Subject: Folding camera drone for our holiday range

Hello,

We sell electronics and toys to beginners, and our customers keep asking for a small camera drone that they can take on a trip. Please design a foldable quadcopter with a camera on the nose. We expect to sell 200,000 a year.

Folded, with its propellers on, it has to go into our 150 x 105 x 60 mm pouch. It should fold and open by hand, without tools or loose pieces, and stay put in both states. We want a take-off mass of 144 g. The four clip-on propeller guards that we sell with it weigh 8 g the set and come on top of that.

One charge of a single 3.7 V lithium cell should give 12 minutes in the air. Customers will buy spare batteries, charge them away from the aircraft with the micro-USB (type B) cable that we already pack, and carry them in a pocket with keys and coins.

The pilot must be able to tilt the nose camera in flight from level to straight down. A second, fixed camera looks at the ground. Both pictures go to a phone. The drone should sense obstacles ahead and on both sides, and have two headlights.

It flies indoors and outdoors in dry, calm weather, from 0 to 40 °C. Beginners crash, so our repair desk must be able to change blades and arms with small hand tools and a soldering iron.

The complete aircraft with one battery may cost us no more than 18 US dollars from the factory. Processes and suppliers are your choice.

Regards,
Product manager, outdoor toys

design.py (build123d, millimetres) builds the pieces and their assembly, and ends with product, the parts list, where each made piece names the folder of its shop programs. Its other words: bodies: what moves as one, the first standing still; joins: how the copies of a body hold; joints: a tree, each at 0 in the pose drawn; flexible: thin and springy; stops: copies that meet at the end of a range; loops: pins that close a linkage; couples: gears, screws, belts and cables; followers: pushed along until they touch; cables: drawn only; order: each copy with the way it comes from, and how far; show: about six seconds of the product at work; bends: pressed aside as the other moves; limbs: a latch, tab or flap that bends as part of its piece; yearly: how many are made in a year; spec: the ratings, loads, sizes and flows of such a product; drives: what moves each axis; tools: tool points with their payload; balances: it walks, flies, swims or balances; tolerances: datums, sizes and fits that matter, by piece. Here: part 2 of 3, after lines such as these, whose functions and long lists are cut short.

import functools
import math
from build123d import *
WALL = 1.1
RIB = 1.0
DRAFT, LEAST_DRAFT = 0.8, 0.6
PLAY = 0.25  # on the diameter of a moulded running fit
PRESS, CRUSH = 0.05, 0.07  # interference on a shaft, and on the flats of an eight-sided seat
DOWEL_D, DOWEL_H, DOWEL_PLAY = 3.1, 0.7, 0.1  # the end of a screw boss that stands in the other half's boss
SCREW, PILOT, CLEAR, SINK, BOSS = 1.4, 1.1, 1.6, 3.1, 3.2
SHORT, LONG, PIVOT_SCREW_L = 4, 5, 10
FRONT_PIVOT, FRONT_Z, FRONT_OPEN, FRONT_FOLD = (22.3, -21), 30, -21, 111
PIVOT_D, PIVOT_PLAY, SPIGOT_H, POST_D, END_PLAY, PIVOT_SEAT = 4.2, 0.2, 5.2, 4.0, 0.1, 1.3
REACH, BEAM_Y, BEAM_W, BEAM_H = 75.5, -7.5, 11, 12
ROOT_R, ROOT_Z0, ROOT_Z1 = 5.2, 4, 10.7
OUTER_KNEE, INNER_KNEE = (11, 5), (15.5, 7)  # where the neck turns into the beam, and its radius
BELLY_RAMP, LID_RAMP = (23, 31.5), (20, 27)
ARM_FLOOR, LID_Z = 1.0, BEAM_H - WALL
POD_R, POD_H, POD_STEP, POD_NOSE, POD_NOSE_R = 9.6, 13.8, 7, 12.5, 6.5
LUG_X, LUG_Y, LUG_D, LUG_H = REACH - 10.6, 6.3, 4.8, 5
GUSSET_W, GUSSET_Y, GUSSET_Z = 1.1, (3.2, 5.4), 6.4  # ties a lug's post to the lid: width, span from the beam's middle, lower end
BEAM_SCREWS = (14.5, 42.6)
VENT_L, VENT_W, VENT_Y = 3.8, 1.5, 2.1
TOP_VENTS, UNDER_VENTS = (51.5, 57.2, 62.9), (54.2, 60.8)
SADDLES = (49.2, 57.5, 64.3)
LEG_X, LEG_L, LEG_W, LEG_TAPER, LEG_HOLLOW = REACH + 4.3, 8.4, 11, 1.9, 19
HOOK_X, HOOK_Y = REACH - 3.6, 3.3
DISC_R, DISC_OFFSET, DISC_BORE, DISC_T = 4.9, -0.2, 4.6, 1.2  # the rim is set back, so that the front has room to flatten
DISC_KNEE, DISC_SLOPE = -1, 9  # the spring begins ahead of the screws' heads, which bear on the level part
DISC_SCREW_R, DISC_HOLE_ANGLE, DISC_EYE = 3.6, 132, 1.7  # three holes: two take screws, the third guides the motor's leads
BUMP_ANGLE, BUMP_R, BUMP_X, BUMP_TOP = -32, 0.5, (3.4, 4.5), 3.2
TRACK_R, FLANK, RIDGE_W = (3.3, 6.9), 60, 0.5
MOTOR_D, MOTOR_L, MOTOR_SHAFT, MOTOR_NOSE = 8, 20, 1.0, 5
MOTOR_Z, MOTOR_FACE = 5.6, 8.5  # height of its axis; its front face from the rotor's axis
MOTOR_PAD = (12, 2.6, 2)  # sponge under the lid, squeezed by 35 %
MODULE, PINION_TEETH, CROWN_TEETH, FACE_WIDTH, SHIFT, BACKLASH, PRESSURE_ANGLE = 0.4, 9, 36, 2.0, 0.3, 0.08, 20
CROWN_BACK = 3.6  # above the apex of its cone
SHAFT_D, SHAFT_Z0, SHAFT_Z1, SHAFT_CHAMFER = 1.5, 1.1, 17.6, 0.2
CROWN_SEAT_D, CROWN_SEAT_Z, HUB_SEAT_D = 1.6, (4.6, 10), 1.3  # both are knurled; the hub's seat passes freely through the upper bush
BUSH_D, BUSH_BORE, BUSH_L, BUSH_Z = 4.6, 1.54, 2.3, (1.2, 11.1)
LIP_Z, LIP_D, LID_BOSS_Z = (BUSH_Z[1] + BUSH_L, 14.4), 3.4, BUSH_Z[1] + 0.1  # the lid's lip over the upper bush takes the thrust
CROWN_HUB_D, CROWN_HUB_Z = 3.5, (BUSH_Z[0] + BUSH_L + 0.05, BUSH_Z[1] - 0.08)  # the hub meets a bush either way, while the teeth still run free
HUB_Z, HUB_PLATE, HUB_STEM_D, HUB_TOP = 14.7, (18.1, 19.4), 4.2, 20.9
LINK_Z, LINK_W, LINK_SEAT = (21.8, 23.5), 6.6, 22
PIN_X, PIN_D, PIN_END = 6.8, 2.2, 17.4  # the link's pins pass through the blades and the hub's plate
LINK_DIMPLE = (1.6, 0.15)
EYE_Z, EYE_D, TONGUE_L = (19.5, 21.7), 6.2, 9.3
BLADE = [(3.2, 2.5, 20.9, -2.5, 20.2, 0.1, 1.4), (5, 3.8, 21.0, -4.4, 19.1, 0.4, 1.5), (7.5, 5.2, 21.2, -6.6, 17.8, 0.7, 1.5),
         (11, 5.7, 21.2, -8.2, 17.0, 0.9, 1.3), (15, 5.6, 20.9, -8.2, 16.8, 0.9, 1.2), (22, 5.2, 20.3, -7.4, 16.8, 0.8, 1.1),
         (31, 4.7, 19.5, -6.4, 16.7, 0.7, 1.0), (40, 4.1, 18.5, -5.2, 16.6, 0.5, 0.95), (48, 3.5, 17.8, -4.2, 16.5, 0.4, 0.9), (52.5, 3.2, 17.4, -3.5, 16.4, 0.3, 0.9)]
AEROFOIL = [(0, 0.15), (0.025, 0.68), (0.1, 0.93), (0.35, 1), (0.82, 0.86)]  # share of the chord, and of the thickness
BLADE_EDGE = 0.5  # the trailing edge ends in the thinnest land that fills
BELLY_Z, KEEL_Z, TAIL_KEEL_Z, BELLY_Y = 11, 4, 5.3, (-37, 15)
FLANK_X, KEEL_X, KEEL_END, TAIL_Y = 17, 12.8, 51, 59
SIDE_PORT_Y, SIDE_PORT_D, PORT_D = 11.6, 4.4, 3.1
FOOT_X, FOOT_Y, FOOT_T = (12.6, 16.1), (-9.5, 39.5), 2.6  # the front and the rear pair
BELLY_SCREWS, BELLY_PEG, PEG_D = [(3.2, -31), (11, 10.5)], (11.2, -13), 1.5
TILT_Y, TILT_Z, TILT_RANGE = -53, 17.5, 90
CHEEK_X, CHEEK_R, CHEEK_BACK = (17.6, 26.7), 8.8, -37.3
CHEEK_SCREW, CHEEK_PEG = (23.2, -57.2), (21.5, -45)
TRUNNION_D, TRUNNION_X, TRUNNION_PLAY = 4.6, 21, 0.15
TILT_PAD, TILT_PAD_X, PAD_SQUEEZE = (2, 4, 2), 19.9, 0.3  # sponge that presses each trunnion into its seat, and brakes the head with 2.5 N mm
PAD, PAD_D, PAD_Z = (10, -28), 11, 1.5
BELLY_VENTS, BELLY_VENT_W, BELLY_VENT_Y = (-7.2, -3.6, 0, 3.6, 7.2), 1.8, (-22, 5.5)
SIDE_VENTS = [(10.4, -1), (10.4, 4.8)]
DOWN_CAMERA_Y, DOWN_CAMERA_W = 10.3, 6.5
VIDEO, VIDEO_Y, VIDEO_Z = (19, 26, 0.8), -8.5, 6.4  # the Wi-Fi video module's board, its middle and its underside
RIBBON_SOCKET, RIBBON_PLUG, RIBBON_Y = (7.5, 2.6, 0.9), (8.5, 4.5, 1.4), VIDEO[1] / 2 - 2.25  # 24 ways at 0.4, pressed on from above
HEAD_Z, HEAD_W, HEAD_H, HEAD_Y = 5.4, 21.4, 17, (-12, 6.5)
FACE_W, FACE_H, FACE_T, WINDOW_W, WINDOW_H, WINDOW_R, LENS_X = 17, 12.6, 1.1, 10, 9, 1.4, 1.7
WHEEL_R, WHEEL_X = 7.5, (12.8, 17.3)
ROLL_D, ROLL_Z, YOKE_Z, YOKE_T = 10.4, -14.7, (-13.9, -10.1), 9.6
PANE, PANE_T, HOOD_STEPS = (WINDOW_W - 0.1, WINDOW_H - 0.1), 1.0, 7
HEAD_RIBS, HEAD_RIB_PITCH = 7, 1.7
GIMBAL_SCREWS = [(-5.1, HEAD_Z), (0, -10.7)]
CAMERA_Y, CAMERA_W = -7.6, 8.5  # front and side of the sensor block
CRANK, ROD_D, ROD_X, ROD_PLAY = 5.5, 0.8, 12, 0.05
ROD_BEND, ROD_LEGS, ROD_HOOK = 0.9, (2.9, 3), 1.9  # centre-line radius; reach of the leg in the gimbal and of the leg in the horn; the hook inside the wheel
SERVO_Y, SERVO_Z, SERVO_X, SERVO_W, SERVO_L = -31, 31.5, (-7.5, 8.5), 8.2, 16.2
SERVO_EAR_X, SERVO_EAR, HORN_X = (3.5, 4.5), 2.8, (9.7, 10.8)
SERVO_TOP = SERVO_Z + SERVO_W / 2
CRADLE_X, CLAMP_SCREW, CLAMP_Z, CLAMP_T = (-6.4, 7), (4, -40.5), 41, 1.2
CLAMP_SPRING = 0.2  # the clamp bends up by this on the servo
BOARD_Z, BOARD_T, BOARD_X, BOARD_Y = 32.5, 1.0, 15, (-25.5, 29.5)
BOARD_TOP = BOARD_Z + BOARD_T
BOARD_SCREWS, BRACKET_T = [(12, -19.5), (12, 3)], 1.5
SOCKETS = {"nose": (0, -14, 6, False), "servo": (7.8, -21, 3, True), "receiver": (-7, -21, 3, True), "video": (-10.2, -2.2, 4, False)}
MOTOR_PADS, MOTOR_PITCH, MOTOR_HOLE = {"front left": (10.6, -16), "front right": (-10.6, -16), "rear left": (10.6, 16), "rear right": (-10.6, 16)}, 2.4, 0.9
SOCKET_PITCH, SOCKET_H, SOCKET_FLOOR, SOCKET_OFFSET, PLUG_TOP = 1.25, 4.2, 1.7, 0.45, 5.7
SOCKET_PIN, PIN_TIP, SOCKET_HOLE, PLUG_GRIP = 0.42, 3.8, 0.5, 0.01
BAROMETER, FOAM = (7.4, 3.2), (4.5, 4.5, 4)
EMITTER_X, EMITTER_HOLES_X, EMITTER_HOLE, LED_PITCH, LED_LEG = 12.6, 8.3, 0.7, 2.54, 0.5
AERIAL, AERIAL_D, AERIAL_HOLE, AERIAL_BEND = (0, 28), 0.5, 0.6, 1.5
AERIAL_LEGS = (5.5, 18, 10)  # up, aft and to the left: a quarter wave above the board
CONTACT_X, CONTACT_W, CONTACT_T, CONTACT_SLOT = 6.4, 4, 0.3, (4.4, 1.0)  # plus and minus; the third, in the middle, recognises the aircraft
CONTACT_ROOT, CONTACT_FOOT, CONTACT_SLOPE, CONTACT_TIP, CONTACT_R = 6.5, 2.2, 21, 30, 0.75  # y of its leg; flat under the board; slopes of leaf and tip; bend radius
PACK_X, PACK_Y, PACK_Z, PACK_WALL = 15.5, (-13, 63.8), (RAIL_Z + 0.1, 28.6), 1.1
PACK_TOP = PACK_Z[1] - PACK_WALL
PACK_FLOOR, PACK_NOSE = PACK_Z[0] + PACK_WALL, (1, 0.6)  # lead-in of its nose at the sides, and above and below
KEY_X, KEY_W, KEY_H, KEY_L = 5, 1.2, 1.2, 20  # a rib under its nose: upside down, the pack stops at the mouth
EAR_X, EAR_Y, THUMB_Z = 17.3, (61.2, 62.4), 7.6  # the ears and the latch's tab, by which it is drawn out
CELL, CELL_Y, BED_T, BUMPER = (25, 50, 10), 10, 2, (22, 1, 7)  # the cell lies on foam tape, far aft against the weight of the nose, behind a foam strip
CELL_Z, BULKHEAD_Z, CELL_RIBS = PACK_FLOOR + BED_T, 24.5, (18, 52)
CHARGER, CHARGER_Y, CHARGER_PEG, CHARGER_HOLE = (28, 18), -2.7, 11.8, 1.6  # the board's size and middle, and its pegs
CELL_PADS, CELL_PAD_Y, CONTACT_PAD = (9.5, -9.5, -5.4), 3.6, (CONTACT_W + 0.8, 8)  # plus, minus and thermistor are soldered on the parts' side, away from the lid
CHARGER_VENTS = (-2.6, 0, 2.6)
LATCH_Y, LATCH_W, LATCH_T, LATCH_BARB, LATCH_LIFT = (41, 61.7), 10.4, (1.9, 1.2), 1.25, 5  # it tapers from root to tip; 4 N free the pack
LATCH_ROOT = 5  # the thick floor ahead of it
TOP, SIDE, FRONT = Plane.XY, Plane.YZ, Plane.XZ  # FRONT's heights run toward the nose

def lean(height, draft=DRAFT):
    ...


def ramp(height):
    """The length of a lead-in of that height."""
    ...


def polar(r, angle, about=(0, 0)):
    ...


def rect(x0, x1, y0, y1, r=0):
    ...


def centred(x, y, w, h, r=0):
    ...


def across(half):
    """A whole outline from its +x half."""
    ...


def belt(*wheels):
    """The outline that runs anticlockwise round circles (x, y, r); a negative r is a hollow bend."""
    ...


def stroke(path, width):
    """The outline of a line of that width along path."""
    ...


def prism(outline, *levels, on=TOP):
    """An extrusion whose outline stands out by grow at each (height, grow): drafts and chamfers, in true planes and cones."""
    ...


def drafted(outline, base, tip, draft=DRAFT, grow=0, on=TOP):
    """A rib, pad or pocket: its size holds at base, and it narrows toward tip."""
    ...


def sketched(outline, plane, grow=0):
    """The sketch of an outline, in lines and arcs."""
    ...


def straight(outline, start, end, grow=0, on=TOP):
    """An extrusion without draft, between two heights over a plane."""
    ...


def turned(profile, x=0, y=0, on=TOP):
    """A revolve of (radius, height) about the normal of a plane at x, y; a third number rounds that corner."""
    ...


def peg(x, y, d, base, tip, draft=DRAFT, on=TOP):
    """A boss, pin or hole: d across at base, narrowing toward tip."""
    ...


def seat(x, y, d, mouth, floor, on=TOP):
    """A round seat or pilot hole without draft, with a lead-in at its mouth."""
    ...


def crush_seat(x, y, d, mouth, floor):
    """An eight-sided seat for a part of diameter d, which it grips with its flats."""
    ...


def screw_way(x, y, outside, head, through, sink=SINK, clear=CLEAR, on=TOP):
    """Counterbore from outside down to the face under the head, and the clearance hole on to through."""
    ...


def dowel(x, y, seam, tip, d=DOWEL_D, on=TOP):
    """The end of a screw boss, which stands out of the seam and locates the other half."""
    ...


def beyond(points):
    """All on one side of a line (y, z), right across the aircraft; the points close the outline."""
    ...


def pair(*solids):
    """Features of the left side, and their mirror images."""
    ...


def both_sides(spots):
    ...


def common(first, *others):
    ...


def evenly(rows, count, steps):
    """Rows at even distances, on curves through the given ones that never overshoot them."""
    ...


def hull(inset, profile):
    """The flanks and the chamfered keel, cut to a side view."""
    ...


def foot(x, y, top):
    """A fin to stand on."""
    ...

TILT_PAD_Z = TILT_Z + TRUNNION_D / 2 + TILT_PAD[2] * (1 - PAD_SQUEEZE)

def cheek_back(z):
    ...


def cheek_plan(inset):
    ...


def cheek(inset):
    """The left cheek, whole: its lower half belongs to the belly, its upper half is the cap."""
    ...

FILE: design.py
def jowl():
    """From under the cheek down to the belly's front corner."""
    side = beyond([(TILT_Y, TILT_Z - CHEEK_R + 0.1), (-44, 7.6), (BELLY_Y[0] + 1.5, KEEL_Z + 0.1), (-30, KEEL_Z + 0.1), (-30, BELLY_Z), (TILT_Y, BELLY_Z)])
    section = straight([(5, KEEL_Z), (KEEL_X + 1.5, KEEL_Z), (22.5, 8.2), (25.2, BELLY_Z), (5, BELLY_Z)], 25, 60, on=FRONT)
    return common(cheek_plan(0), side, section)


def belly_tub(inset):
    front, back = BELLY_Y
    top = BELLY_Z + 0.5 + 2 * inset
    return hull(inset, [(front + 1.5, KEEL_Z), (back - 0.1, KEEL_Z), (back - 0.1 + lean(top - KEEL_Z), top), (front + 1.5 - lean(top - KEEL_Z, 12), top)])


def over_belly():
    """All that lies over the belly's rim, which steps up to the axis of the cheeks."""
    return beyond([(-90, 40), (-90, TILT_Z), (cheek_back(TILT_Z), TILT_Z), (CHEEK_BACK, BELLY_Z), (50, BELLY_Z), (50, 40)])


def trunnion_seat():
    return peg(TILT_Y, TILT_Z, TRUNNION_D + TRUNNION_PLAY, CHEEK_X[0] - 1, CHEEK_X[0] + 2, 0, on=SIDE)


def belly_room(inset):
    return [belly_tub(inset), *pair(*cheek(inset).solids(), peg(*PAD, PAD_D - 2 * inset, BELLY_Z - 0.4, PAD_Z + inset, 2))]


def receiver_window():
    return peg(-PAD[0], PAD[1], 4.3, PAD_Z + WALL + 0.05, PAD_Z - 0.1, -40)


def cheek_posts(end, sizes):
    return [s for spot, size in zip((CHEEK_SCREW, CHEEK_PEG), sizes) for s in common(peg(*spot, size, TILT_Z, end, -DRAFT), cheek(0.5)).solids()]


def make_belly_shell():
    floor = KEEL_Z + WALL
    with BuildPart() as belly:
        add([belly_tub(0), *pair(*cheek(0).solids(), *jowl().solids(), peg(*PAD, PAD_D, BELLY_Z - 0.5, PAD_Z, 2), *foot(FOOT_X[0], FOOT_Y[0], 7).solids()),
             peg(0, DOWN_CAMERA_Y, 6.4, KEEL_Z + 0.5, KEEL_Z - 0.4, 10)])
        add([over_belly(), *belly_room(WALL)], mode=Mode.SUBTRACT)
        # Bosses, the pegs that locate it on the frame, the pads under the video module and the pocket of the downward camera
        add([*pair(*[peg(x, y, BOSS + 0.2, floor - 0.5, BELLY_Z) for x, y in BELLY_SCREWS], *cheek_posts(TILT_Z - 10, (BOSS + 0.2,) * 2),
                   peg(*BELLY_PEG, PEG_D + 1, floor - 0.5, BELLY_Z), turned([(0, BELLY_Z), (PEG_D / 2, BELLY_Z), (PEG_D / 2, BELLY_Z + 0.7), (PEG_D / 2 - 0.3, BELLY_Z + 1), (0, BELLY_Z + 1)], *BELLY_PEG),
                   *[straight(centred(5.4, VIDEO_Y + s * 9, 1.4, 4), floor - 0.5, VIDEO_Z) for s in (-1, 1)],
                   straight(centred((DOWN_CAMERA_W + RIB + 0.1) / 2, DOWN_CAMERA_Y, RIB, 5), floor - 0.5, floor + 2.8))])
        add([*[straight(rect(x - BELLY_VENT_W / 2, x + BELLY_VENT_W / 2, *BELLY_VENT_Y, 0.5), KEEL_Z - 0.1, floor + 0.05) for x in BELLY_VENTS],
             peg(0, DOWN_CAMERA_Y, 3.9, KEEL_Z - 1, floor + 0.05, 0), receiver_window(), peg(*PAD, PAD_D - 2.6, PAD_Z - 1, PAD_Z + 0.15, 0),
             *pair(*[straight(centred(x, y, 1.5, 3.6, 0.5), KEEL_Z - 0.1, floor + 0.05) for x, y in SIDE_VENTS], trunnion_seat(),
                   *[seat(x, y, PILOT, BELLY_Z, BELLY_Z - 4.6) for x, y in BELLY_SCREWS], seat(*CHEEK_SCREW, PILOT, TILT_Z, TILT_Z - 4.4), seat(*CHEEK_PEG, PEG_D, TILT_Z, TILT_Z - 2))], mode=Mode.SUBTRACT)
    return belly.part


def cheek_screw_way():
    return screw_way(*CHEEK_SCREW, TILT_Z + 10, TILT_Z + WALL, TILT_Z - 0.1)


@functools.cache
def cheek_cap():
    with BuildPart() as cap:
        add(cheek(0))
        add([cheek(WALL), straight(rect(0, 40, -70, 0), 0, TILT_Z)], mode=Mode.SUBTRACT)
        add([*cheek_posts(TILT_Z + 10, (SINK + 1.8, 1.8)), peg(*CHEEK_PEG, PEG_D - DOWEL_PLAY, TILT_Z + 0.5, TILT_Z - 1.5, 2)])
        add(drafted(rect(CHEEK_X[0] + 0.5, TRUNNION_X, TILT_Y - TILT_PAD[1] / 2, TILT_Y + TILT_PAD[1] / 2), TILT_PAD_Z, TILT_Z + CHEEK_R - 0.6, -DRAFT))  # carries the sponge
        add([trunnion_seat(), cheek_screw_way()], mode=Mode.SUBTRACT)
    return cap.part


def make_tilt_pad():
    with BuildPart() as pad:
        Box(*TILT_PAD, align=(Align.CENTER, Align.CENTER, Align.MAX))
    return pad.part


def make_left_cheek_cap():
    return cheek_cap()


def make_right_cheek_cap():
    with BuildPart() as cap:
        add(cheek_cap().mirror(Plane.YZ))
    return cap.part


# ---------------------------------------------------------------- gimbal, about the tilt axis; heights on FRONT are -y

HEAD = centred(0, HEAD_Z, HEAD_W, HEAD_H, 4.4)
YOKE = across([(14.9, YOKE_Z[0], 0.8), (15.4, -6), (15.4, -2), (12.65, -2), (12.3, -6.9), (9.3, YOKE_Z[1])])


def two_ways(outline, depth, grow=0.0, edge=0.0):
    """Drafted both ways from the gimbal's seam, with a chamfer at each end."""
    half = [(depth - edge, grow - lean(depth - edge, 1))] + [(depth, grow - lean(depth, 1) - edge)] * bool(edge)
    return prism(outline, *[(-h, g) for h, g in half[::-1]], (0, grow), *half, on=FRONT)


def head(inset):
    front, back = -HEAD_Y[0] - inset, inset - HEAD_Y[1]
    return prism(HEAD, (back, -1.9 - 0.6 * inset), (back + 2, -inset - 0.1), (0, -inset), (6, -inset - 0.15), (front - 0.5, -inset - 1.1), (front, -inset - 1.5), on=FRONT)


def wheel(inset):
    """The round mock motor at each end of the tilt axis."""
    x0, x1, r = WHEEL_X[0] + inset, WHEEL_X[1] - inset, WHEEL_R - inset
    groove = [(r, 15.1), (r - 0.3, 15.15), (r - 0.3, 15.55), (r, 15.6)] * (not inset)
    return turned([(0, x0), (1, x0), (r - 0.3, x0 + 0.12), (r, x0 + 0.4), *groove, (r, x1 - 0.4), (r - 0.3, x1 - 0.12), (1, x1), (0, x1)], on=SIDE)


def roll_motor(inset):
    r, z0 = ROLL_D / 2 - inset, ROLL_Z + inset
    return turned([(0, z0), (1, z0), (r - 0.3, z0 + 0.12), (r, z0 + 0.4), (r, -6.9 - inset), (r - 0.7, -6.8 - inset), *[(r - 0.7, -6.4), (r - 0.4, -6.3)] * (not inset), (r - 0.4 - 0.3 * bool(inset), -1), (0, -1)])


def gimbal_room(inset):
    low, high = YOKE_Z[0] + 1.15, YOKE_Z[1] - 1.15
    web = [(-11.8, -7.9), (-9.4, low + 0.65), (-3, low + 0.65), (-3, 0), (-11.8, 0)]
    yoke = [(3, low), (13.7, low), (13.9, -9.4), (12.2, -8.8), (9.8, high), (3, high)]
    return Part() + [head(inset), roll_motor(inset), *pair(wheel(inset)), two_ways(web, 3.9 - inset, WALL - inset), two_ways(yoke, 4.5 - inset, WALL - inset)]


def rod_eye():
    """The crank: a hole for the tilt rod in the left wheel"""
    return peg(0, CRANK, ROD_D + ROD_PLAY, WHEEL_X[0] - 0.5, WHEEL_X[0] + 1.6, 0, on=SIDE)


@functools.cache
def gimbal():
    """Camera head, mock roll motor, yoke and trunnions as one hollow body."""
    with BuildPart() as part:
        add([head(0), roll_motor(0), two_ways(YOKE, YOKE_T / 2, edge=0.4), two_ways(rect(-13.4, -3, YOKE_Z[1] - 0.8, 4.2), 3.9),
             *pair(wheel(0), peg(0, 0, TRUNNION_D, WHEEL_X[1] - 0.5, TRUNNION_X, 0, on=SIDE))])
        add(gimbal_room(WALL), mode=Mode.SUBTRACT)
        add(rod_eye(), mode=Mode.SUBTRACT)
    return part.part


def ahead():
    return straight(rect(-30, 30, -30, 0), -30, 30)


def lens_hood():
    """The stepped hood behind the face's window."""
    floor = -HEAD_Y[0] - FACE_T + 0.3
    return [straight(centred(LENS_X, HEAD_Z, WINDOW_W - 0.8 - 0.45 * k, WINDOW_H - 0.8 - 0.35 * k, 1.2), 13, floor - 0.34 * (k + 1), on=FRONT) for k in range(HOOD_STEPS)]


def make_gimbal_front():
    floor, rib = -HEAD_Y[0] - FACE_T + 0.3, CAMERA_W / 2 + 0.7
    with BuildPart() as front:
        add(common(gimbal(), ahead()))
        add([drafted(centred(x, HEAD_Z + HEAD_H / 2 - 0.5, 1.05, 1.6, 0.3), 0, 8.2, on=FRONT) for x in (HEAD_RIB_PITCH * (k - (HEAD_RIBS - 1) / 2) for k in range(HEAD_RIBS))])  # cooling ribs
        # Backing of the face and the hood, pocket of the camera, bosses
        add([straight(HEAD, 11.2, floor - 1.2, -1.8, on=FRONT), straight(centred(LENS_X, HEAD_Z, WINDOW_W + 1.6, WINDOW_H + 1.8, 1.4), 11, -CAMERA_Y, on=FRONT),
             *[drafted(centred(LENS_X + dx, HEAD_Z + dz, w, h), -CAMERA_Y + 0.5, 2, 0.6, on=FRONT) for dx, dz, w, h in
               ((rib, 0, 1.3, 4), (-rib, 0, 1.3, 4), (0, rib, 4, 1.3), (0, -rib, 4, 1.3))],
             *[peg(x, z, BOSS, 0, end, -0.6, on=FRONT) for (x, z), end in zip(GIMBAL_SCREWS, (11, 4.6))], *[dowel(x, z, 0, -DOWEL_H, on=FRONT) for x, z in GIMBAL_SCREWS]])
        add([straight(centred(0, HEAD_Z, FACE_W + 0.15, FACE_H + 0.15, 2.8), 13, floor, on=FRONT), *lens_hood(), peg(LENS_X, HEAD_Z, 5.2, 12, 5, 0, on=FRONT),
             *[seat(x, z, PILOT, -DOWEL_H, 3, on=FRONT) for x, z in GIMBAL_SCREWS]], mode=Mode.SUBTRACT)
    return front.part


def ribbon_slot():
    """The ribbon's plug passes through it."""
    return straight(centred(LENS_X + 1.5, HEAD_Z - 1, RIBBON_PLUG[0] + 1, RIBBON_PLUG[2] + 0.6, 0.4), -4, -8, on=FRONT)


def gimbal_screw_ways():
    return [screw_way(x, z, -8, -WALL - DOWEL_H, -DOWEL_H, on=FRONT) for x, z in GIMBAL_SCREWS]


def make_gimbal_back():
    with BuildPart() as back:
        add(gimbal())
        add(ahead(), mode=Mode.SUBTRACT)
        add([peg(x, z, SINK + 1.8, 0, end, -0.6, on=FRONT) for (x, z), end in zip(GIMBAL_SCREWS, (-5.7, -4.2))])
        add([ribbon_slot(), *gimbal_screw_ways(), *[peg(x, z, DOWEL_D + DOWEL_PLAY, -DOWEL_H, 0.1, 0, on=FRONT) for x, z in GIMBAL_SCREWS]], mode=Mode.SUBTRACT)
    return back.part


def make_camera_face():
    with BuildPart() as face:
        with BuildSketch():
            RectangleRounded(FACE_W, FACE_H, 2.7)
            with Locations((LENS_X, 0)):
                RectangleRounded(WINDOW_W, WINDOW_H, WINDOW_R, mode=Mode.SUBTRACT)
        extrude(amount=FACE_T)
    return face.part


def make_camera_pane():
    """The clear window in the face, over hood and lens."""
    with BuildPart() as pane:
        with BuildSketch():
            RectangleRounded(*PANE, WINDOW_R)
        extrude(amount=PANE_T)
    return pane.part


# ---------------------------------------------------------------- arms

BEAM_EDGES = (BEAM_Y - BEAM_W / 2, BEAM_Y + BEAM_W / 2)
BEAM_PLAN = belt((0, 0, ROOT_R), (OUTER_KNEE[0], BEAM_EDGES[0] + OUTER_KNEE[1], OUTER_KNEE[1]), (REACH - 3, BEAM_EDGES[0] + 2, 2),
                 (REACH - 3, BEAM_EDGES[1] - 2, 2), (INNER_KNEE[0], BEAM_EDGES[1] + INNER_KNEE[1], -INNER_KNEE[1]))
POD_PLAN = belt((REACH, BEAM_Y, POD_R), (REACH + POD_NOSE - POD_NOSE_R, BEAM_Y, POD_NOSE_R))
LEG_PLAN = belt(*[(LEG_X, BEAM_Y + s * (LEG_W - LEG_L) / 2, LEG_L / 2) for s in (-1, 1)])
LUGS = [(LUG_X, BEAM_Y + s * LUG_Y) for s in (-1, 1)]
LEAD_EYE, *DISC_SCREWS = [polar(DISC_SCREW_R, BUMP_ANGLE + angle) for angle in (DISC_HOLE_ANGLE, 180, -DISC_HOLE_ANGLE)]
BEAM_SCREW_SEATS = [(BEAM_SCREWS[0], BEAM_Y, ROOT_Z0 + 1.3, 6.4), (BEAM_SCREWS[1], BEAM_Y, 4.9, 6.0)]  # x, y, face under the head, top of the well
LUG_SEAT = LUG_H - WALL


def arm_band(under, over):
    """The arm seen from the side, between two lines that step from the root's height to the beam's: (x0, x1, root z, beam z)."""
    low, high = [[(-20, root), (x0, root), (x1, beam), (REACH + 20, beam)] for x0, x1, root, beam in (under, over)]
    return straight(low + high[::-1], -30, 30, on=FRONT)


def vents(places, z0, z1):
    return [straight(centred(x, BEAM_Y + s * VENT_Y, VENT_L, VENT_W, 0.4), z0, z1) for x in places for s in (-1, 1)]


def motor_bed():
    return peg(BEAM_Y, MOTOR_Z, MOTOR_D, REACH - MOTOR_FACE - MOTOR_L, REACH - MOTOR_FACE, 0, on=SIDE)


def pod_wall(grow):
    return turned([(0, POD_STEP - 1), (POD_R + grow - 0.05, POD_STEP - 1), (POD_R + grow - 0.05, POD_STEP), (POD_R + grow - 0.1, LID_Z), (0, LID_Z)], REACH, BEAM_Y)


def arm_room(leg, wall=ARM_FLOOR):
    """The channel in the arm, the gear well in its pod, and the hollow of the leg."""
    with BuildPart() as room:
        add(common(drafted(BEAM_PLAN, BEAM_H, 0, LEAST_DRAFT, -wall), arm_band((*BELLY_RAMP, ROOT_Z0 + wall, wall), (*LID_RAMP, 13, 14))))
        add(peg(REACH, BEAM_Y, 2 * (POD_R - wall - 0.1), BEAM_H, wall, LEAST_DRAFT))
        if leg:
            add(prism(LEG_PLAN, (wall + 0.5, -wall - 0.2), (wall - ARM_FLOOR - LEG_HOLLOW, -wall - 0.1 - LEG_TAPER * LEG_HOLLOW / FRONT_Z)))
    return room.part


def arm_screw_ways():
    return [*[screw_way(x, y, -1, head, top + 0.1) for x, y, head, top in BEAM_SCREW_SEATS], *[screw_way(x, y, -1, LUG_SEAT, LUG_H + 0.1, SINK - 0.2) for x, y in LUGS]]

@functools.cache
def arm(leg):
    """The channel that carries motor and rotor, as on the left in front."""
    bush_top = BUSH_Z[0] + BUSH_L - 0.3
    with BuildPart() as part:
        add(prism(BEAM_PLAN, (0, -lean(POD_STEP)), (POD_STEP, 0), (BEAM_H, -lean(BEAM_H - POD_STEP))))
        add(arm_band((*BELLY_RAMP, ROOT_Z0, 0), (*LID_RAMP, ROOT_Z1 - WALL, LID_Z)), mode=Mode.INTERSECT)
        add([prism(POD_PLAN, (0, -0.4), (0.3, -0.1), (POD_STEP, 0.02)), pod_wall(0)])
        add([peg(*polar(POD_R - 0.2, s * 38, (REACH, BEAM_Y)), 2.6, POD_STEP - 0.5, LID_Z) for s in (-1, 1)])  # ribs that locate a guard
        if leg:
            add(prism(LEG_PLAN, (0.5, 0), (0.4 - FRONT_Z, -LEG_TAPER), (-FRONT_Z, -LEG_TAPER - 0.3)))
            add(prism(LEG_PLAN, (-FRONT_Z - 1, -LEG_TAPER - 1.15), (-LEG_HOLLOW - WALL, -LEG_TAPER - 1.3)), mode=Mode.SUBTRACT)
        add(arm_room(leg), mode=Mode.SUBTRACT)
        # Pivot sleeve, bosses of the disc, screw wells, lugs, and the seat of the lower bush
        add([peg(0, 0, PIVOT_D + 2.05, ROOT_Z0 + 0.5, ROOT_Z1 - WALL), *[peg(x, y, 3.0, ROOT_Z0 + 0.5, ROOT_Z1 - WALL) for x, y in DISC_SCREWS],
             *[peg(x, y, SINK + 2, ROOT_Z0 + 0.5 if x < BELLY_RAMP[0] else 0.5, top) for x, y, _, top in BEAM_SCREW_SEATS],
             *[peg(x, y, LUG_D, LUG_H, 0) for x, y in LUGS], peg(REACH, BEAM_Y, BUSH_D + 2.3, 0.5, bush_top)])
        if leg:
            add(common(drafted(centred(REACH, BEAM_Y, BUSH_D + 2.4, LEG_W), ARM_FLOOR, -LEG_HOLLOW - 0.3, -LEAST_DRAFT), arm_room(leg, ARM_FLOOR / 2)))
        # Saddles and end stops of the motor
        add([drafted(centred(x, BEAM_Y, RIB, BEAM_W - 1), 0.5, MOTOR_Z - 1.6) for x in SADDLES]
            + [drafted(centred(x, BEAM_Y, RIB, BEAM_W - 1), 0.5, 2.8) for x in (REACH - MOTOR_FACE + 0.55, REACH - MOTOR_FACE - MOTOR_L - 0.8)])
        add(motor_bed(), mode=Mode.SUBTRACT)
        # Hooks for a guard under the pod, each beside its window
        add([drafted(centred(HOOK_X, BEAM_Y + s * HOOK_Y, 3.2, RIB, 0.3), 0.5, -2.4) for s in (-1, 1)])
        add([straight(centred(HOOK_X, BEAM_Y + s * (HOOK_Y + 1.6), 3.0, 1.6, 0.3), -1, ARM_FLOOR + 0.1) for s in (-1, 1)] + vents(UNDER_VENTS, -1, ARM_FLOOR + 0.1), mode=Mode.SUBTRACT)
        add([*lug_slots(), guard_notch(), guard_hole(), pivot_bore(), crush_seat(REACH, BEAM_Y, BUSH_D, bush_top, BUSH_Z[0]),
             *[seat(x, y, PILOT, ROOT_Z1 - WALL, 5.8) for x, y in DISC_SCREWS], *arm_screw_ways()], mode=Mode.SUBTRACT)
        add(peg(REACH, BEAM_Y, SHAFT_D + 0.6, BUSH_Z[0] + 0.1, BUSH_Z[0] - 0.3), mode=Mode.SUBTRACT)  # room under the shaft
    return part.part


def pivot_bore():
    r, top = (PIVOT_D + PIVOT_PLAY) / 2, ROOT_Z1 - WALL
    return turned([(0, ROOT_Z0), (r + 0.3, ROOT_Z0), (r, ROOT_Z0 + 0.3), (r - lean(top - ROOT_Z0 - 0.3, LEAST_DRAFT), top), (0, top)])


def lug_slots():
    return [drafted(centred(x, y, 3.4, 5), BEAM_H, LUG_H, LEAST_DRAFT) for x, y in LUGS]


def guard_notch():
    return drafted(rect(REACH + POD_NOSE - 1.1, REACH + POD_NOSE + 2, BEAM_Y - 2.3, BEAM_Y + 2.3), POD_STEP + 0.5, POD_STEP - 3, 2)


def guard_hole():
    return drafted(centred(REACH + POD_R + 0.4, BEAM_Y, 1.3, 3.4, 0.4), -1, POD_STEP - WALL)


def post_gussets():
    """Inside the arm, above the motor: they take the torque and the push that drive the lugs' screws"""
    (inner, outer), top = GUSSET_Y, LID_Z + 0.2
    blank = drafted(centred(LUG_X, BEAM_Y, GUSSET_W, 2 * LUG_Y), top, LUG_H, LEAST_DRAFT)
    return [common(blank, straight([(BEAM_Y + s * inner, top), (BEAM_Y + s * outer, top), (BEAM_Y + s * outer, GUSSET_Z)], 0, REACH, on=SIDE)) for s in (-1, 1)]


@functools.cache
def arm_lid():
    with BuildPart() as part:
        add(straight(BEAM_PLAN, ROOT_Z1 - WALL, BEAM_H, -0.05))
        add(arm_band((*LID_RAMP, ROOT_Z1 - WALL, LID_Z), (*LID_RAMP, ROOT_Z1, BEAM_H)), mode=Mode.INTERSECT)
        top = part.faces().filter_by(lambda f: f.normal_at().Z > 0.9).edges()
        fillet([e for e in top if top.count(e) == 1 and e.center().X < REACH - 2.9], 0.6)
        # The pod's cap, with a spigot into the gear well, and the seat of the upper bush
        add(turned([(0, LID_Z), (POD_R - 0.1, LID_Z), (POD_R - 0.2, POD_H - 0.2, 2.4), (4.2, POD_H), (3.9, LIP_Z[1]), (0, LIP_Z[1])], REACH, BEAM_Y))
        add(peg(REACH, BEAM_Y, 2 * (POD_R - WALL) - 0.2, LID_Z + 0.1, LID_Z - 0.9, 3))
        add(turned([(0, 9), (7.1, 9), (7.0, POD_H - WALL - 0.2, 1), (3.5, POD_H - WALL), (3.45, LID_BOSS_Z), (0, LID_BOSS_Z)], REACH, BEAM_Y), mode=Mode.SUBTRACT)
        add([*[peg(x, y, 3.0, LID_Z + 0.3, LUG_H, LEAST_DRAFT) for x, y in LUGS], *[peg(x, y, BOSS, ROOT_Z1 - 0.5 if x < LID_RAMP[0] else LID_Z + 0.5, top) for x, y, _, top in BEAM_SCREW_SEATS]])
        add(post_gussets())
        add([*vents(TOP_VENTS, LID_Z - 0.1, BEAM_H + 1), crush_seat(REACH, BEAM_Y, BUSH_D, LID_BOSS_Z, LIP_Z[0]), peg(REACH, BEAM_Y, LIP_D, LIP_Z[0] - 0.1, LIP_Z[1] + 0.1, 0),
             *[seat(x, y, PILOT, LUG_H, LUG_SEAT + 5.7) for x, y in LUGS], *[seat(x, y, PILOT, top, head + length + 0.5) for (x, y, head, top), length in zip(BEAM_SCREW_SEATS, (SHORT, LONG))],
             *[peg(x, y, CLEAR - 0.1, 9, 12, 0) for x, y in DISC_SCREWS], peg(*LEAD_EYE, DISC_EYE, 9, 12, 0), peg(0, 0, POST_D + 0.5, 9, 12, 0)], mode=Mode.SUBTRACT)
    return part.part


def mirrored(part):
    with BuildPart() as other:
        add(part.mirror(Plane.XZ))
    return other.part


def make_front_left_arm():
    return arm(True)


def make_front_right_arm():
    return mirrored(arm(True))


def make_rear_left_arm():
    return mirrored(arm(False))


def make_rear_right_arm():
    return arm(False)


def make_arm_lid_a():
    return arm_lid()


def make_arm_lid_b():
    return mirrored(arm_lid())


def disc_side(z0, z1):
    """A band along the disc, seen from the side: level at the back, and rising from the knee."""
    line = [(-3 * DISC_R, 0), (DISC_KNEE, 0), (3 * DISC_R, lean(3 * DISC_R - DISC_KNEE, DISC_SLOPE))]
    return straight([(x, z + z0) for x, z in line] + [(x, z + z1) for x, z in line[::-1]], -3 * DISC_R, 3 * DISC_R, on=FRONT)


def make_pivot_disc():
    """Screwed on the arm's root, and drawn unbent: the top shell presses its bump down. It acts alike both ways"""
    side, low = math.radians(FLANK + 5), BUMP_TOP - 1.6  # the bump's sides are steeper than the flank, which so meets the round tip
    peak = BUMP_TOP + BUMP_R * (1 / math.cos(side) - 1)
    half = (peak - low) / math.tan(side)
    with BuildPart() as disc:
        with BuildSketch():
            with Locations((DISC_OFFSET, 0)):
                Circle(DISC_R)
            Circle(DISC_BORE / 2, mode=Mode.SUBTRACT)
            with Locations(*[polar(DISC_SCREW_R, s * DISC_HOLE_ANGLE) for s in (-1, 1)]):
                Circle(DISC_EYE / 2, mode=Mode.SUBTRACT)
            with Locations((-DISC_SCREW_R, 0)):
                Circle((CLEAR - 0.1) / 2, mode=Mode.SUBTRACT)
        extrude(amount=BUMP_TOP)
        add(disc_side(0, DISC_T), mode=Mode.INTERSECT)
        bump = sketched([(-half, low), (half, low), (0, peak, BUMP_R)], SIDE.offset(BUMP_X[1]))
        extrude(bump, BUMP_X[1] - BUMP_X[0], dir=(-1, 0, -lean(1, DISC_SLOPE)))  # the bump rises with the ring, and so bears at its outer end
    return disc.part


# ---------------------------------------------------------------- rotor drive

PINION_R, CROWN_R = MODULE * PINION_TEETH / 2, MODULE * CROWN_TEETH / 2
CONE_L = math.hypot(PINION_R, CROWN_R)
TOE = 1 - FACE_WIDTH / CONE_L
PINION_HEEL = 1.04 * CROWN_R  # its back carries the gate's stub, and stands clear of the motor's nose
PRESSURE = math.radians(PRESSURE_ANGLE)


def make_pinion():
    """Straight bevel pinion, 9 teeth; the origin is the apex of its cone, and z points at the motor."""
    base = PINION_R * math.cos(PRESSURE)
    involute = lambda r: math.tan(a := math.acos(min(base / r, 1))) - a
    half = lambda r: math.degrees((MODULE * (math.pi / 2 + 2 * SHIFT * math.tan(PRESSURE)) - BACKLASH / 2) / (2 * PINION_R) + involute(PINION_R) - involute(r))
    root, tip = PINION_R - MODULE, PINION_R + 1.15 * MODULE
    with BuildSketch() as teeth:
        with BuildLine():
            for k in range(PINION_TEETH):
                at = k * 360 / PINION_TEETH
                for s in (-1, 1):
                    Line(polar(root, at + s * (half(base) + 1)), polar(base, at + s * half(base)))
                    ThreePointArc(*[polar(r, at + s * half(r)) for r in (base, (base + tip) / 2, tip)])
                Line(polar(tip, at - half(tip)), polar(tip, at + half(tip)))
                Line(polar(root, at + half(base) + 1), polar(root, at + 360 / PINION_TEETH - half(base) - 1))
        make_face()
    outline = teeth.sketch.face().outer_wire()
    with BuildPart() as pinion:
        add(Solid.make_loft([Pos(0, 0, CROWN_R * f) * outline.transform_geometry(Matrix([[f, 0, 0, 0], [0, f, 0, 0], [0, 0, f, 0]])) for f in (TOE - 0.04, PINION_HEEL / CROWN_R)], ruled=True))
        add(peg(0, 0, 1.85, CROWN_R * TOE, MOTOR_FACE - MOTOR_NOSE))  # it is pressed on until its nose is flush with the shaft's end
        add(seat(0, 0, MOTOR_SHAFT - PRESS, PINION_HEEL, 3), mode=Mode.SUBTRACT)
    return pinion.part


def crown_point(along, height, aside=0.0):
    """A point of the crown: along its pitch line (1 at the heel), above it toward the tooth's root, and aside."""
    return Vector(CROWN_R - height * PINION_R / CONE_L, aside, PINION_R + height * CROWN_R / CONE_L) * along


def make_crown_gear():
    """Straight bevel crown, 36 teeth, which face down; the origin is the apex of its cone."""
    tip, root = -0.6 * MODULE, 1.6 * MODULE
    gap = lambda height: (MODULE * (math.pi / 2 + 2 * SHIFT * math.tan(PRESSURE)) + BACKLASH * 1.5) / 2 - height * math.tan(PRESSURE)
    heel, toe = crown_point(1, tip), crown_point(TOE, tip)
    z0, z1 = (z - MOTOR_Z for z in CROWN_HUB_Z)
    with BuildPart() as crown:
        add(turned([(0, z0), (CROWN_HUB_D / 2 - 0.1, z0), (CROWN_HUB_D / 2, CROWN_BACK - 1.1), (toe.X - 0.25, CROWN_BACK - 1.1), (toe.X, toe.Z), (heel.X, heel.Z),
                    (heel.X + 0.05, CROWN_BACK), (CROWN_HUB_D / 2, CROWN_BACK), (CROWN_HUB_D / 2 - 0.05, z1), (0, z1)]))
        space = Solid.make_loft([Wire.make_polygon([crown_point(f, h, s * gap(h)) for h, s in ((tip - 0.1, -1), (root, -1), (root, 1), (tip - 0.1, 1))]) for f in (TOE - 0.08, 1.08)], ruled=True)
        with PolarLocations(0, CROWN_TEETH):
            add(space, mode=Mode.SUBTRACT)
        add(seat(0, 0, CROWN_SEAT_D - PRESS, z1, z0 - 1), mode=Mode.SUBTRACT)
    return crown.part


def shaft_profile(journal):
    """Radius and height from the shaft's foot: lower journal, the crown's seat, upper journal, and the cone that the hub stops on."""
    r, crown, hub, (z0, z1) = journal / 2, CROWN_SEAT_D / 2, HUB_SEAT_D / 2, CROWN_SEAT_Z
    collar = [(r, z0 - 0.1), (crown, z0), (crown, z1), (r, z1 + 0.1)] * (journal < CROWN_SEAT_D)
    points = [(0, SHAFT_Z0), (r - SHAFT_CHAMFER, SHAFT_Z0), (r, SHAFT_Z0 + SHAFT_CHAMFER), *collar, (r, HUB_Z + 0.2 - 2 * (r - hub)), (hub, HUB_Z + 0.2),
              (hub, SHAFT_Z1 - SHAFT_CHAMFER), (hub - SHAFT_CHAMFER / 2, SHAFT_Z1), (0, SHAFT_Z1)]
    return [(x, z - SHAFT_Z0) for x, z in points]


def make_rotor_shaft():
    """Hardened, with ground journals. The knurls stand 0.05 over both seats, and are not drawn"""
    with BuildPart() as shaft:
        add(turned(shaft_profile(SHAFT_D)))
    return shaft.part


def make_motor_pad():
    with BuildPart() as pad:
        Box(*MOTOR_PAD, align=(Align.CENTER, Align.CENTER, Align.MAX))
    return pad.part


def make_bush():
    """Porous bronze, sized, and filled with oil."""
    with BuildPart() as bush:
        Cylinder(BUSH_D / 2, BUSH_L, align=(Align.CENTER, Align.CENTER, Align.MIN))
        Hole(BUSH_BORE / 2)
    return bush.part


# ---------------------------------------------------------------- propellers, at the arm's heights

def make_hub():
    with BuildPart() as hub:
        with BuildSketch(Plane.XY.offset(HUB_PLATE[0])):
            SlotCenterToCenter(2 * PIN_X, 4.4)
            with GridLocations(PIN_X, 1, 3, 1):
                Circle(EYE_D / 2)
        extrude(amount=HUB_PLATE[1] - HUB_PLATE[0])
        add([peg(0, 0, HUB_STEM_D, HUB_PLATE[0], HUB_Z), peg(0, 0, HUB_STEM_D, HUB_PLATE[1], HUB_TOP)])
        add([seat(0, 0, HUB_SEAT_D - PRESS, HUB_Z, SHAFT_Z1), seat(0, 0, PILOT, HUB_TOP, SHAFT_Z1 - 0.1),
             *[seat(s * PIN_X, 0, PIN_D + 0.05, HUB_PLATE[1], HUB_PLATE[0] - 1) for s in (-1, 1)]], mode=Mode.SUBTRACT)
    return hub.part


def make_link_plate():
    """It carries the blades' pins, whose ends stand out under the hub's plate."""
    r = PIN_D / 2
    with BuildPart() as link:
        with BuildSketch(Plane.XY.offset(LINK_Z[0])):
            SlotCenterToCenter(2 * PIN_X, LINK_W)
        extrude(amount=LINK_Z[1] - LINK_Z[0])
        fillet(link.edges().group_by(Axis.Z)[-1], 0.4)
        add([peg(0, 0, HUB_STEM_D + 0.4, LINK_Z[0], HUB_TOP),
             *pair(turned([(0, LINK_Z[0]), (r + lean(2.4, LEAST_DRAFT), LINK_Z[0]), (r - lean(1.7, LEAST_DRAFT), PIN_END + 0.3), (r - 0.3, PIN_END), (0, PIN_END)], PIN_X))])
        add([screw_way(0, 0, LINK_Z[1] + 1, LINK_SEAT, HUB_TOP - 1), peg(-PIN_X, 0, LINK_DIMPLE[0], LINK_Z[1] - LINK_DIMPLE[1], LINK_Z[1] + 1, -10)], mode=Mode.SUBTRACT)
    return link.part


def blade_sections():
    return evenly(BLADE, 18, [math.sqrt(b[0] - a[0]) for a, b in zip(BLADE, BLADE[1:])])


@functools.cache
def blade():
    """A blade that turns anticlockwise, along +x from its pin: a cambered aerofoil with a round nose and a tapered tail."""
    sections, up = [], Vector(0, 0, 1)
    for x, y0, z0, y1, z1, camber, thick in blade_sections():
        lead, trail = Vector(x, y0, z0), Vector(x, y1, z1)
        stations = [*AEROFOIL, (1, BLADE_EDGE / thick)]
        upper, lower = ([lead + (trail - lead) * u + up * (4 * camber * u * (1 - u) + s * share * thick / 2) for u, share in stations] for s in (1, -1))
        skins = [Edge.make_spline(points, parameters=[math.sqrt(u) for u, _ in stations]) for points in (upper, lower)]
        sections.append(Wire([skins[0], Edge.make_line(upper[-1], lower[-1]), skins[1], Edge.make_line(lower[0], upper[0])]))
    tip = BLADE[-1]
    with BuildPart() as part:
        add(Solid.make_loft(sections))
        add(straight([(0, -12), (tip[0] - 12, -12), (tip[0] - 1.2, tip[3] - 0.3), (tip[0] - 0.1, tip[3] + 1.5, 1.5), (tip[0] - 0.1, tip[1] - 1.2, 1.5), (tip[0] - 1.2, tip[1] + 0.3),
                      (tip[0] - 12, 12), (0, 12)], 10, 30), mode=Mode.INTERSECT)
        with BuildSketch(Plane.XY.offset(EYE_Z[0])):
            with Locations(((TONGUE_L - EYE_D / 2) / 2, 0)):
                SlotOverall(TONGUE_L + EYE_D / 2, EYE_D)
        extrude(amount=EYE_Z[1] - EYE_Z[0])
        add([seat(0, 0, PIN_D + PLAY, EYE_Z[0], EYE_Z[1] + 1), straight(rect(3.6, TONGUE_L - 1.1, -2, 2, 1.6), EYE_Z[1] - 0.5, EYE_Z[1] + 1)], mode=Mode.SUBTRACT)
    return part.part


def make_blade_ccw():
    return blade()


def make_blade_cw():
    return mirrored(blade())


# ---------------------------------------------------------------- tilt drive

ROD_L = math.hypot(SERVO_Y - TILT_Y, SERVO_Z - TILT_Z)
ROD_ANGLE = math.degrees(math.atan2(SERVO_Z - TILT_Z, SERVO_Y - TILT_Y))


def make_tilt_rod():
    """Wire with a leg at each end, one to each side; it runs along y from the crank's eye, behind which it ends in a hook."""
    with BuildPart() as rod:
        with BuildLine() as path:
            FilletPolyline((ROD_LEGS[0], 0, -ROD_HOOK), (ROD_LEGS[0], 0, 0), (0, 0, 0), (0, ROD_L, 0), (-ROD_LEGS[1], ROD_L, 0), radius=ROD_BEND)
        with BuildSketch(Plane.XY.offset(-ROD_HOOK)):
            with Locations((ROD_LEGS[0], 0)):
                Circle(ROD_D / 2)
        sweep(path=path.line)
    return rod.part


def make_servo_case():
    """2 g servo; the origin is on its output's axis, which is x."""
    top = SERVO_W / 2
    with BuildPart() as case:
        add(straight(rect(-top, top, top - SERVO_L, top, 0.6), *SERVO_X, on=SIDE))
        add(straight(rect(-2.5, 2.5, top - SERVO_L - SERVO_EAR, top + SERVO_EAR, 1), *SERVO_EAR_X, on=SIDE))
        add([peg(0, 0, 3.1, SERVO_X[1] - 3, SERVO_X[1] + 1, 0, on=SIDE), *[peg(0, z, 1.3, 0, 6, 0, on=SIDE) for z in (top + 1.5, top - SERVO_L - 1.5)]], mode=Mode.SUBTRACT)
    return case.part


def make_servo_output():
    """The output shaft with the horn that it is sold with; the rod's hole is countersunk."""
    r = (ROD_D + ROD_PLAY) / 2
    with BuildPart() as output:
        add([peg(0, 0, 3, SERVO_X[1] - 2.9, HORN_X[0], 0, on=SIDE), straight(belt((0, 0, 2.2), (0, CRANK, 1.4)), *HORN_X, on=SIDE)])
        add(turned([(0, HORN_X[0] - 1), (r, HORN_X[0] - 1), (r, HORN_X[1] - 0.3), (r + 0.3, HORN_X[1]), (0, HORN_X[1])], 0, CRANK, on=SIDE), mode=Mode.SUBTRACT)
    return output.part


def make_servo_clamp():
    x, y = CLAMP_SCREW
    with BuildPart() as clamp:
        with BuildSketch(Plane.XY.offset(CLAMP_Z)):
            with Locations((0, (y - 2.3 + SERVO_Y + 3) / 2)):
                RectangleRounded(2 * x + 5, SERVO_Y + 3 - y + 2.3, 2)
            with Locations((x, y), (-x, y)):
                Circle(CLEAR / 2, mode=Mode.SUBTRACT)
        extrude(amount=CLAMP_T)
        add([drafted(centred(at, SERVO_Y, 1.3, 5), CLAMP_Z, SERVO_TOP - CLAMP_SPRING, LEAST_DRAFT) for at in (-x, SERVO_EAR_X[0] - 0.75, SERVO_EAR_X[1] + 0.75)])
    return clamp.part


# ---------------------------------------------------------------- battery pack

SILL_Y = TAIL_Y - WALL
PACK_PLAN = across([(PACK_X - PACK_NOSE[0], PACK_Y[0], 1.5), (PACK_X, PACK_Y[0] + ramp(PACK_NOSE[0]), 1.5), (PACK_X, PACK_Y[1] - 2.5, 2), (PACK_X - 5, PACK_Y[1], 4)])
BULKHEAD_Y, CONTACT_PAD_Y = CELL_Y - BUMPER[1], CHARGER_Y - CHARGER[1] / 2 + 0.6 + CONTACT_PAD[1] / 2


def usb_notch():
    return drafted(centred(0, PACK_Y[0] + 0.5, 8.4, 3), PACK_TOP + 1, PACK_TOP - 4.2, 2)  # micro-USB B socket, 8 x 3


def latch_slots():
    return straight(stroke([(-LATCH_W / 2 - 0.5, LATCH_Y[0]), (-LATCH_W / 2 - 0.5, LATCH_Y[1] + 0.2), (LATCH_W / 2 + 0.5, LATCH_Y[1] + 0.2), (LATCH_W / 2 + 0.5, LATCH_Y[0])], 1.0), PACK_Z[0] - 1, PACK_Z[0] + LATCH_T[0] + 0.05)


def nose_ramp(z, inward):
    """What the lead-in takes off the pack's lower or upper front edge."""
    return beyond([(PACK_Y[0] - ramp(1), z + inward * (PACK_NOSE[1] + 1)), (PACK_Y[0] + ramp(PACK_NOSE[1] + 1), z - inward), (PACK_Y[0] - ramp(1), z - inward)])


def make_battery_tray():
    floor = PACK_Z[0]
    with BuildPart() as tray:
        add([prism(PACK_PLAN, (floor, -0.5), (floor + 0.4, -lean(14, LEAST_DRAFT)), (PACK_TOP, 0)), drafted(rect(-EAR_X, EAR_X, *EAR_Y, 0.4), PACK_TOP, floor + 1, LEAST_DRAFT)])
        add([drafted(PACK_PLAN, PACK_TOP + 1, PACK_FLOOR, LEAST_DRAFT, -PACK_WALL), nose_ramp(floor, 1)], mode=Mode.SUBTRACT)
        # The bulkhead and the ribs round the cell, the posts of the charge board, and the key
        add([drafted(rect(-PACK_X + 0.6, PACK_X - 0.6, BULKHEAD_Y - PACK_WALL, BULKHEAD_Y - 0.05), BULKHEAD_Z, floor + 0.5, -LEAST_DRAFT),
             *pair(*[drafted(rect(CELL[0] / 2 + 0.3, PACK_X - 0.6, y - RIB / 2, y + RIB / 2, 0.3), BULKHEAD_Z, floor + 0.5, -LEAST_DRAFT) for y in CELL_RIBS],
                   drafted(rect(CHARGER_PEG - 1.4, PACK_X - 0.5, CHARGER_Y - 1.2, CHARGER_Y + 1.2, 0.6), floor + 0.5, PACK_TOP - BOARD_T), peg(CHARGER_PEG, CHARGER_Y, CHARGER_HOLE - 0.15, PACK_TOP - 1.5, PACK_TOP - 0.1)),
             drafted(rect(KEY_X - KEY_W / 2, KEY_X + KEY_W / 2, PACK_Y[0] + 0.4, PACK_Y[0] + KEY_L), floor + 0.8, floor - KEY_H)])
        # The latch: a tapered tongue in the floor, with a barb behind the frame's sill and a tab that the thumb lifts and draws aft
        add([straight([(LATCH_Y[0] - LATCH_ROOT, floor + 0.5), (LATCH_Y[0] - LATCH_ROOT, PACK_FLOOR), (LATCH_Y[0] - 2, floor + LATCH_T[0]), (LATCH_Y[0] + 2, floor + LATCH_T[0]),
                       (LATCH_Y[1], floor + LATCH_T[1]), (LATCH_Y[1], floor + 0.5)], -LATCH_W / 2 - 0.5, LATCH_W / 2 + 0.5, on=SIDE),
             straight([(SILL_Y - 0.25 - ramp(LATCH_BARB + 0.1), floor + 0.1), (SILL_Y - 0.25, floor - LATCH_BARB), (SILL_Y - 0.2, floor + 0.1)], -3.5, 3.5, on=SIDE),
             drafted(rect(-4.8, 4.8, TAIL_Y + 0.9, LATCH_Y[1] - 0.2, 0.5), floor + 0.5, THUMB_Z)])
        add([usb_notch(), latch_slots(), *[straight(centred(x, CHARGER_Y + 2, 1.3, 12, 0.5), floor - 1, PACK_FLOOR + 0.05) for x in CHARGER_VENTS]], mode=Mode.SUBTRACT)  # the charge lamp shines through the vents
    return tray.part


def contact_windows():
    """One for each pad; the ribs between them keep a key or a coin from touching two."""
    half = CONTACT_PAD[0] / 2 + 0.2
    return [straight(rect(x - half, x + half, PACK_Y[0] - 1, CONTACT_PAD_Y + CONTACT_PAD[1] / 2 + 0.3, 0.6), PACK_TOP - 3, PACK_Z[1] + 1) for x in (-CONTACT_X, 0, CONTACT_X)]


def make_battery_lid():
    lip, stop = PACK_X - PACK_WALL - 0.1, PACK_Z[0] + LATCH_T[1] + (LATCH_Y[1] - LATCH_Y[0]) * math.sin(math.radians(LATCH_LIFT))
    with BuildPart() as lid:
        add([prism(PACK_PLAN, (PACK_TOP, 0), (PACK_Z[1] - 0.2, 0), (PACK_Z[1], -0.2)), *pair(straight(rect(lip - PACK_WALL, lip, BULKHEAD_Y, TAIL_Y), PACK_TOP - 1, PACK_TOP))])
        add(drafted(rect(-8, 8, CELL_Y + CELL[1] + 0.2, LATCH_Y[1] - 0.2), PACK_TOP, stop, LEAST_DRAFT))  # stops the cell from behind, and the latch short of the cell
        add([*contact_windows(), nose_ramp(PACK_Z[1], -1)], mode=Mode.SUBTRACT)
        with BuildSketch(Plane.XY.offset(PACK_TOP)):
            with Locations((0, 16)):
                with GridLocations(7, 9, 3, 2):
                    Circle(1)
        extrude(amount=PACK_WALL, mode=Mode.SUBTRACT)  # vents
    return lid.part


def bed_outline():
    """The foam tape under the cell, forked round the latch."""
    half, fork, start, end = CELL[0] / 2 - 0.5, LATCH_W / 2 + 1.4, CELL_Y + 1, CELL_Y + CELL[1] - 1
    return [(half, start), (half, end), (fork, end), (fork, LATCH_Y[0] - LATCH_ROOT - 0.5), (-fork, LATCH_Y[0] - LATCH_ROOT - 0.5), (-fork, end), (-half, end), (-half, start)]


def make_cell_bed():
    with BuildPart() as bed:
        add(straight(bed_outline(), 0, BED_T))
    return bed.part


def make_cell_bumper():
    with BuildPart() as bumper:
        Box(*BUMPER, align=(Align.CENTER, Align.MAX, Align.MIN))
    return bumper.part


def make_cell():
    with BuildPart() as cell:
        with Locations((0, CELL[1] / 2, CELL[2] / 2)):
            Box(*CELL)
        fillet(cell.edges().filter_by(Axis.Y), 2.5)
        fillet(cell.faces().sort_by(Axis.Y)[-1].edges(), 1)
    return cell.part


def make_charge_board():
    with BuildPart() as board:
        with BuildSketch():
            RectangleRounded(*CHARGER, 1)
            with GridLocations(2 * CHARGER_PEG, 1, 2, 1):
                Circle(CHARGER_HOLE / 2, mode=Mode.SUBTRACT)
        extrude(amount=BOARD_T)
    return board.part


def contact_line():
    """Centre line (y, z) of a contact, from the top of its leg to its tip."""
    under, touch = BOARD_Z - CONTACT_T / 2, PACK_TOP + CONTACT_T / 2 - CONTACT_R * (1 / math.cos(math.radians((CONTACT_SLOPE + CONTACT_TIP) / 2)) - 1)
    knee = (CONTACT_ROOT - CONTACT_FOOT, under)
    heel = (knee[0] - (under - touch) / math.tan(math.radians(CONTACT_SLOPE)), touch)
    return [(CONTACT_ROOT, BOARD_TOP + 0.8), (CONTACT_ROOT, under), knee, heel, polar(2.4, 180 - CONTACT_TIP, heel)]


def make_battery_contact():
    with BuildPart() as contact:
        with BuildSketch(Plane.YZ):
            with BuildLine():
                FilletPolyline(*contact_line(), radius=CONTACT_R)
            trace(line_width=CONTACT_T)
        extrude(amount=CONTACT_W / 2, both=True)
    return contact.part


# ---------------------------------------------------------------- flight board and bought parts

def pin_place(socket, pin):
    x, y, pins, along_y = SOCKETS[socket]
    offset = SOCKET_PITCH * (pin - (pins + 1) / 2)
    return (x, y + offset) if along_y else (x + offset, y)


def motor_hole(name, pin):
    x, y = MOTOR_PADS[name]
    return x + MOTOR_PITCH * (pin - 1.5), y


EMITTER_HOLES = [(EMITTER_HOLES_X, SIDE_PORT_Y + s * LED_PITCH / 2) for s in (-1, 1)]
SOCKET_PINS = [pin_place(name, pin + 1) for name, (_, _, pins, _) in SOCKETS.items() for pin in range(pins)]


def socket_row(pins):
    return GridLocations(SOCKET_PITCH, 1, pins, 1)


def header(pins):
    """Molex PicoBlade 53047: the pins' row on x, the board's top on z = 0, two key slots in the back wall."""
    row = SOCKET_PITCH * (pins - 1)
    with BuildPart() as body:
        add(straight(centred(0, SOCKET_OFFSET, row + 3, 3.2), 0, SOCKET_H))
        add([prism(centred(0, SOCKET_OFFSET, row + 1.9, 2.2), (SOCKET_FLOOR, 0), (SOCKET_H - 0.3, 0), (SOCKET_H, 0.2)),
             *pair(straight(centred(row / 2 + 0.3, SOCKET_OFFSET + 1.4, 0.6, 1), SOCKET_FLOOR, SOCKET_H))], mode=Mode.SUBTRACT)
        with socket_row(pins):
            Hole(SOCKET_PIN / 2)
    return body.part

def make_socket_pin():
    with BuildPart() as pin:
        with BuildSketch(Plane.XY.offset(PIN_TIP)):
            Circle(SOCKET_PIN / 2)
        extrude(amount=-PIN_TIP - BOARD_T - 1)
    return pin.part


def plug(pins):
    """Molex PicoBlade 51021, as it sits in its header, which grips it by friction."""
    row = SOCKET_PITCH * (pins - 1)
    with BuildPart() as body:
        add([prism(centred(0, SOCKET_OFFSET, row + 1.9, 2.2), (SOCKET_FLOOR, -0.2), (SOCKET_FLOOR + 0.3, PLUG_GRIP), (PLUG_TOP - 0.5, PLUG_GRIP)),
             straight(centred(0, SOCKET_OFFSET, row + 3, 3.2), PLUG_TOP - 0.8, PLUG_TOP), *pair(straight(centred(row / 2 + 0.3, SOCKET_OFFSET + 1.2, 0.45, 0.6), SOCKET_FLOOR + 0.4, PLUG_TOP - 0.5))])
        with BuildSketch(Plane.XY.offset(SOCKET_FLOOR)):
            with socket_row(pins):
                Rectangle(0.9, 0.9)  # cavities of the leads' crimp terminals
        extrude(amount=PLUG_TOP - SOCKET_FLOOR, mode=Mode.SUBTRACT)
    return body.part


def make_three_way_socket():
    return header(3)


def make_four_way_socket():
    return header(4)


def make_six_way_socket():
    return header(6)


def make_three_way_plug():
    return plug(3)


def make_four_way_plug():
    return plug(4)


def make_six_way_plug():
    return plug(6)


def make_radio_aerial():
    """Wire that stands in the board on the origin."""
    up, aft, aside = AERIAL_LEGS
    with BuildPart() as aerial:
        with BuildLine() as path:
            FilletPolyline((0, 0, 0), (0, 0, up), (0, aft, up), (aside, aft, up), radius=AERIAL_BEND)
        with BuildSketch():
            Circle(AERIAL_D / 2)
        sweep(path=path.line)
    return aerial.part


def make_flight_board():
    with BuildPart() as board:
        with BuildSketch():
            with Locations((0, sum(BOARD_Y) / 2)):
                RectangleRounded(2 * BOARD_X, BOARD_Y[1] - BOARD_Y[0], 2)
            with Locations(*both_sides(BOARD_SCREWS)):
                Circle(CLEAR / 2, mode=Mode.SUBTRACT)
            with Locations(*both_sides([(CONTACT_X, CONTACT_ROOT)]), (0, CONTACT_ROOT)):
                SlotOverall(*CONTACT_SLOT, mode=Mode.SUBTRACT)
            with Locations(*SOCKET_PINS):
                Circle(SOCKET_HOLE / 2, mode=Mode.SUBTRACT)
            with Locations(*[motor_hole(name, pin) for name in MOTOR_PADS for pin in (1, 2)]):
                Circle(MOTOR_HOLE / 2, mode=Mode.SUBTRACT)
            with Locations(*both_sides(EMITTER_HOLES)):
                Circle(EMITTER_HOLE / 2, mode=Mode.SUBTRACT)
            with Locations(AERIAL):
                Circle(AERIAL_HOLE / 2, mode=Mode.SUBTRACT)
        extrude(amount=BOARD_T)
    return board.part


def make_foam_pad():
    """Keeps the rotors' draught off the barometer, which dents its underside."""
    with BuildPart() as foam:
        Box(*FOAM, align=(Align.CENTER, Align.CENTER, Align.MIN))
        Box(3, 3, 1.3, align=(Align.CENTER, Align.CENTER, Align.MIN), mode=Mode.SUBTRACT)
    return foam.part
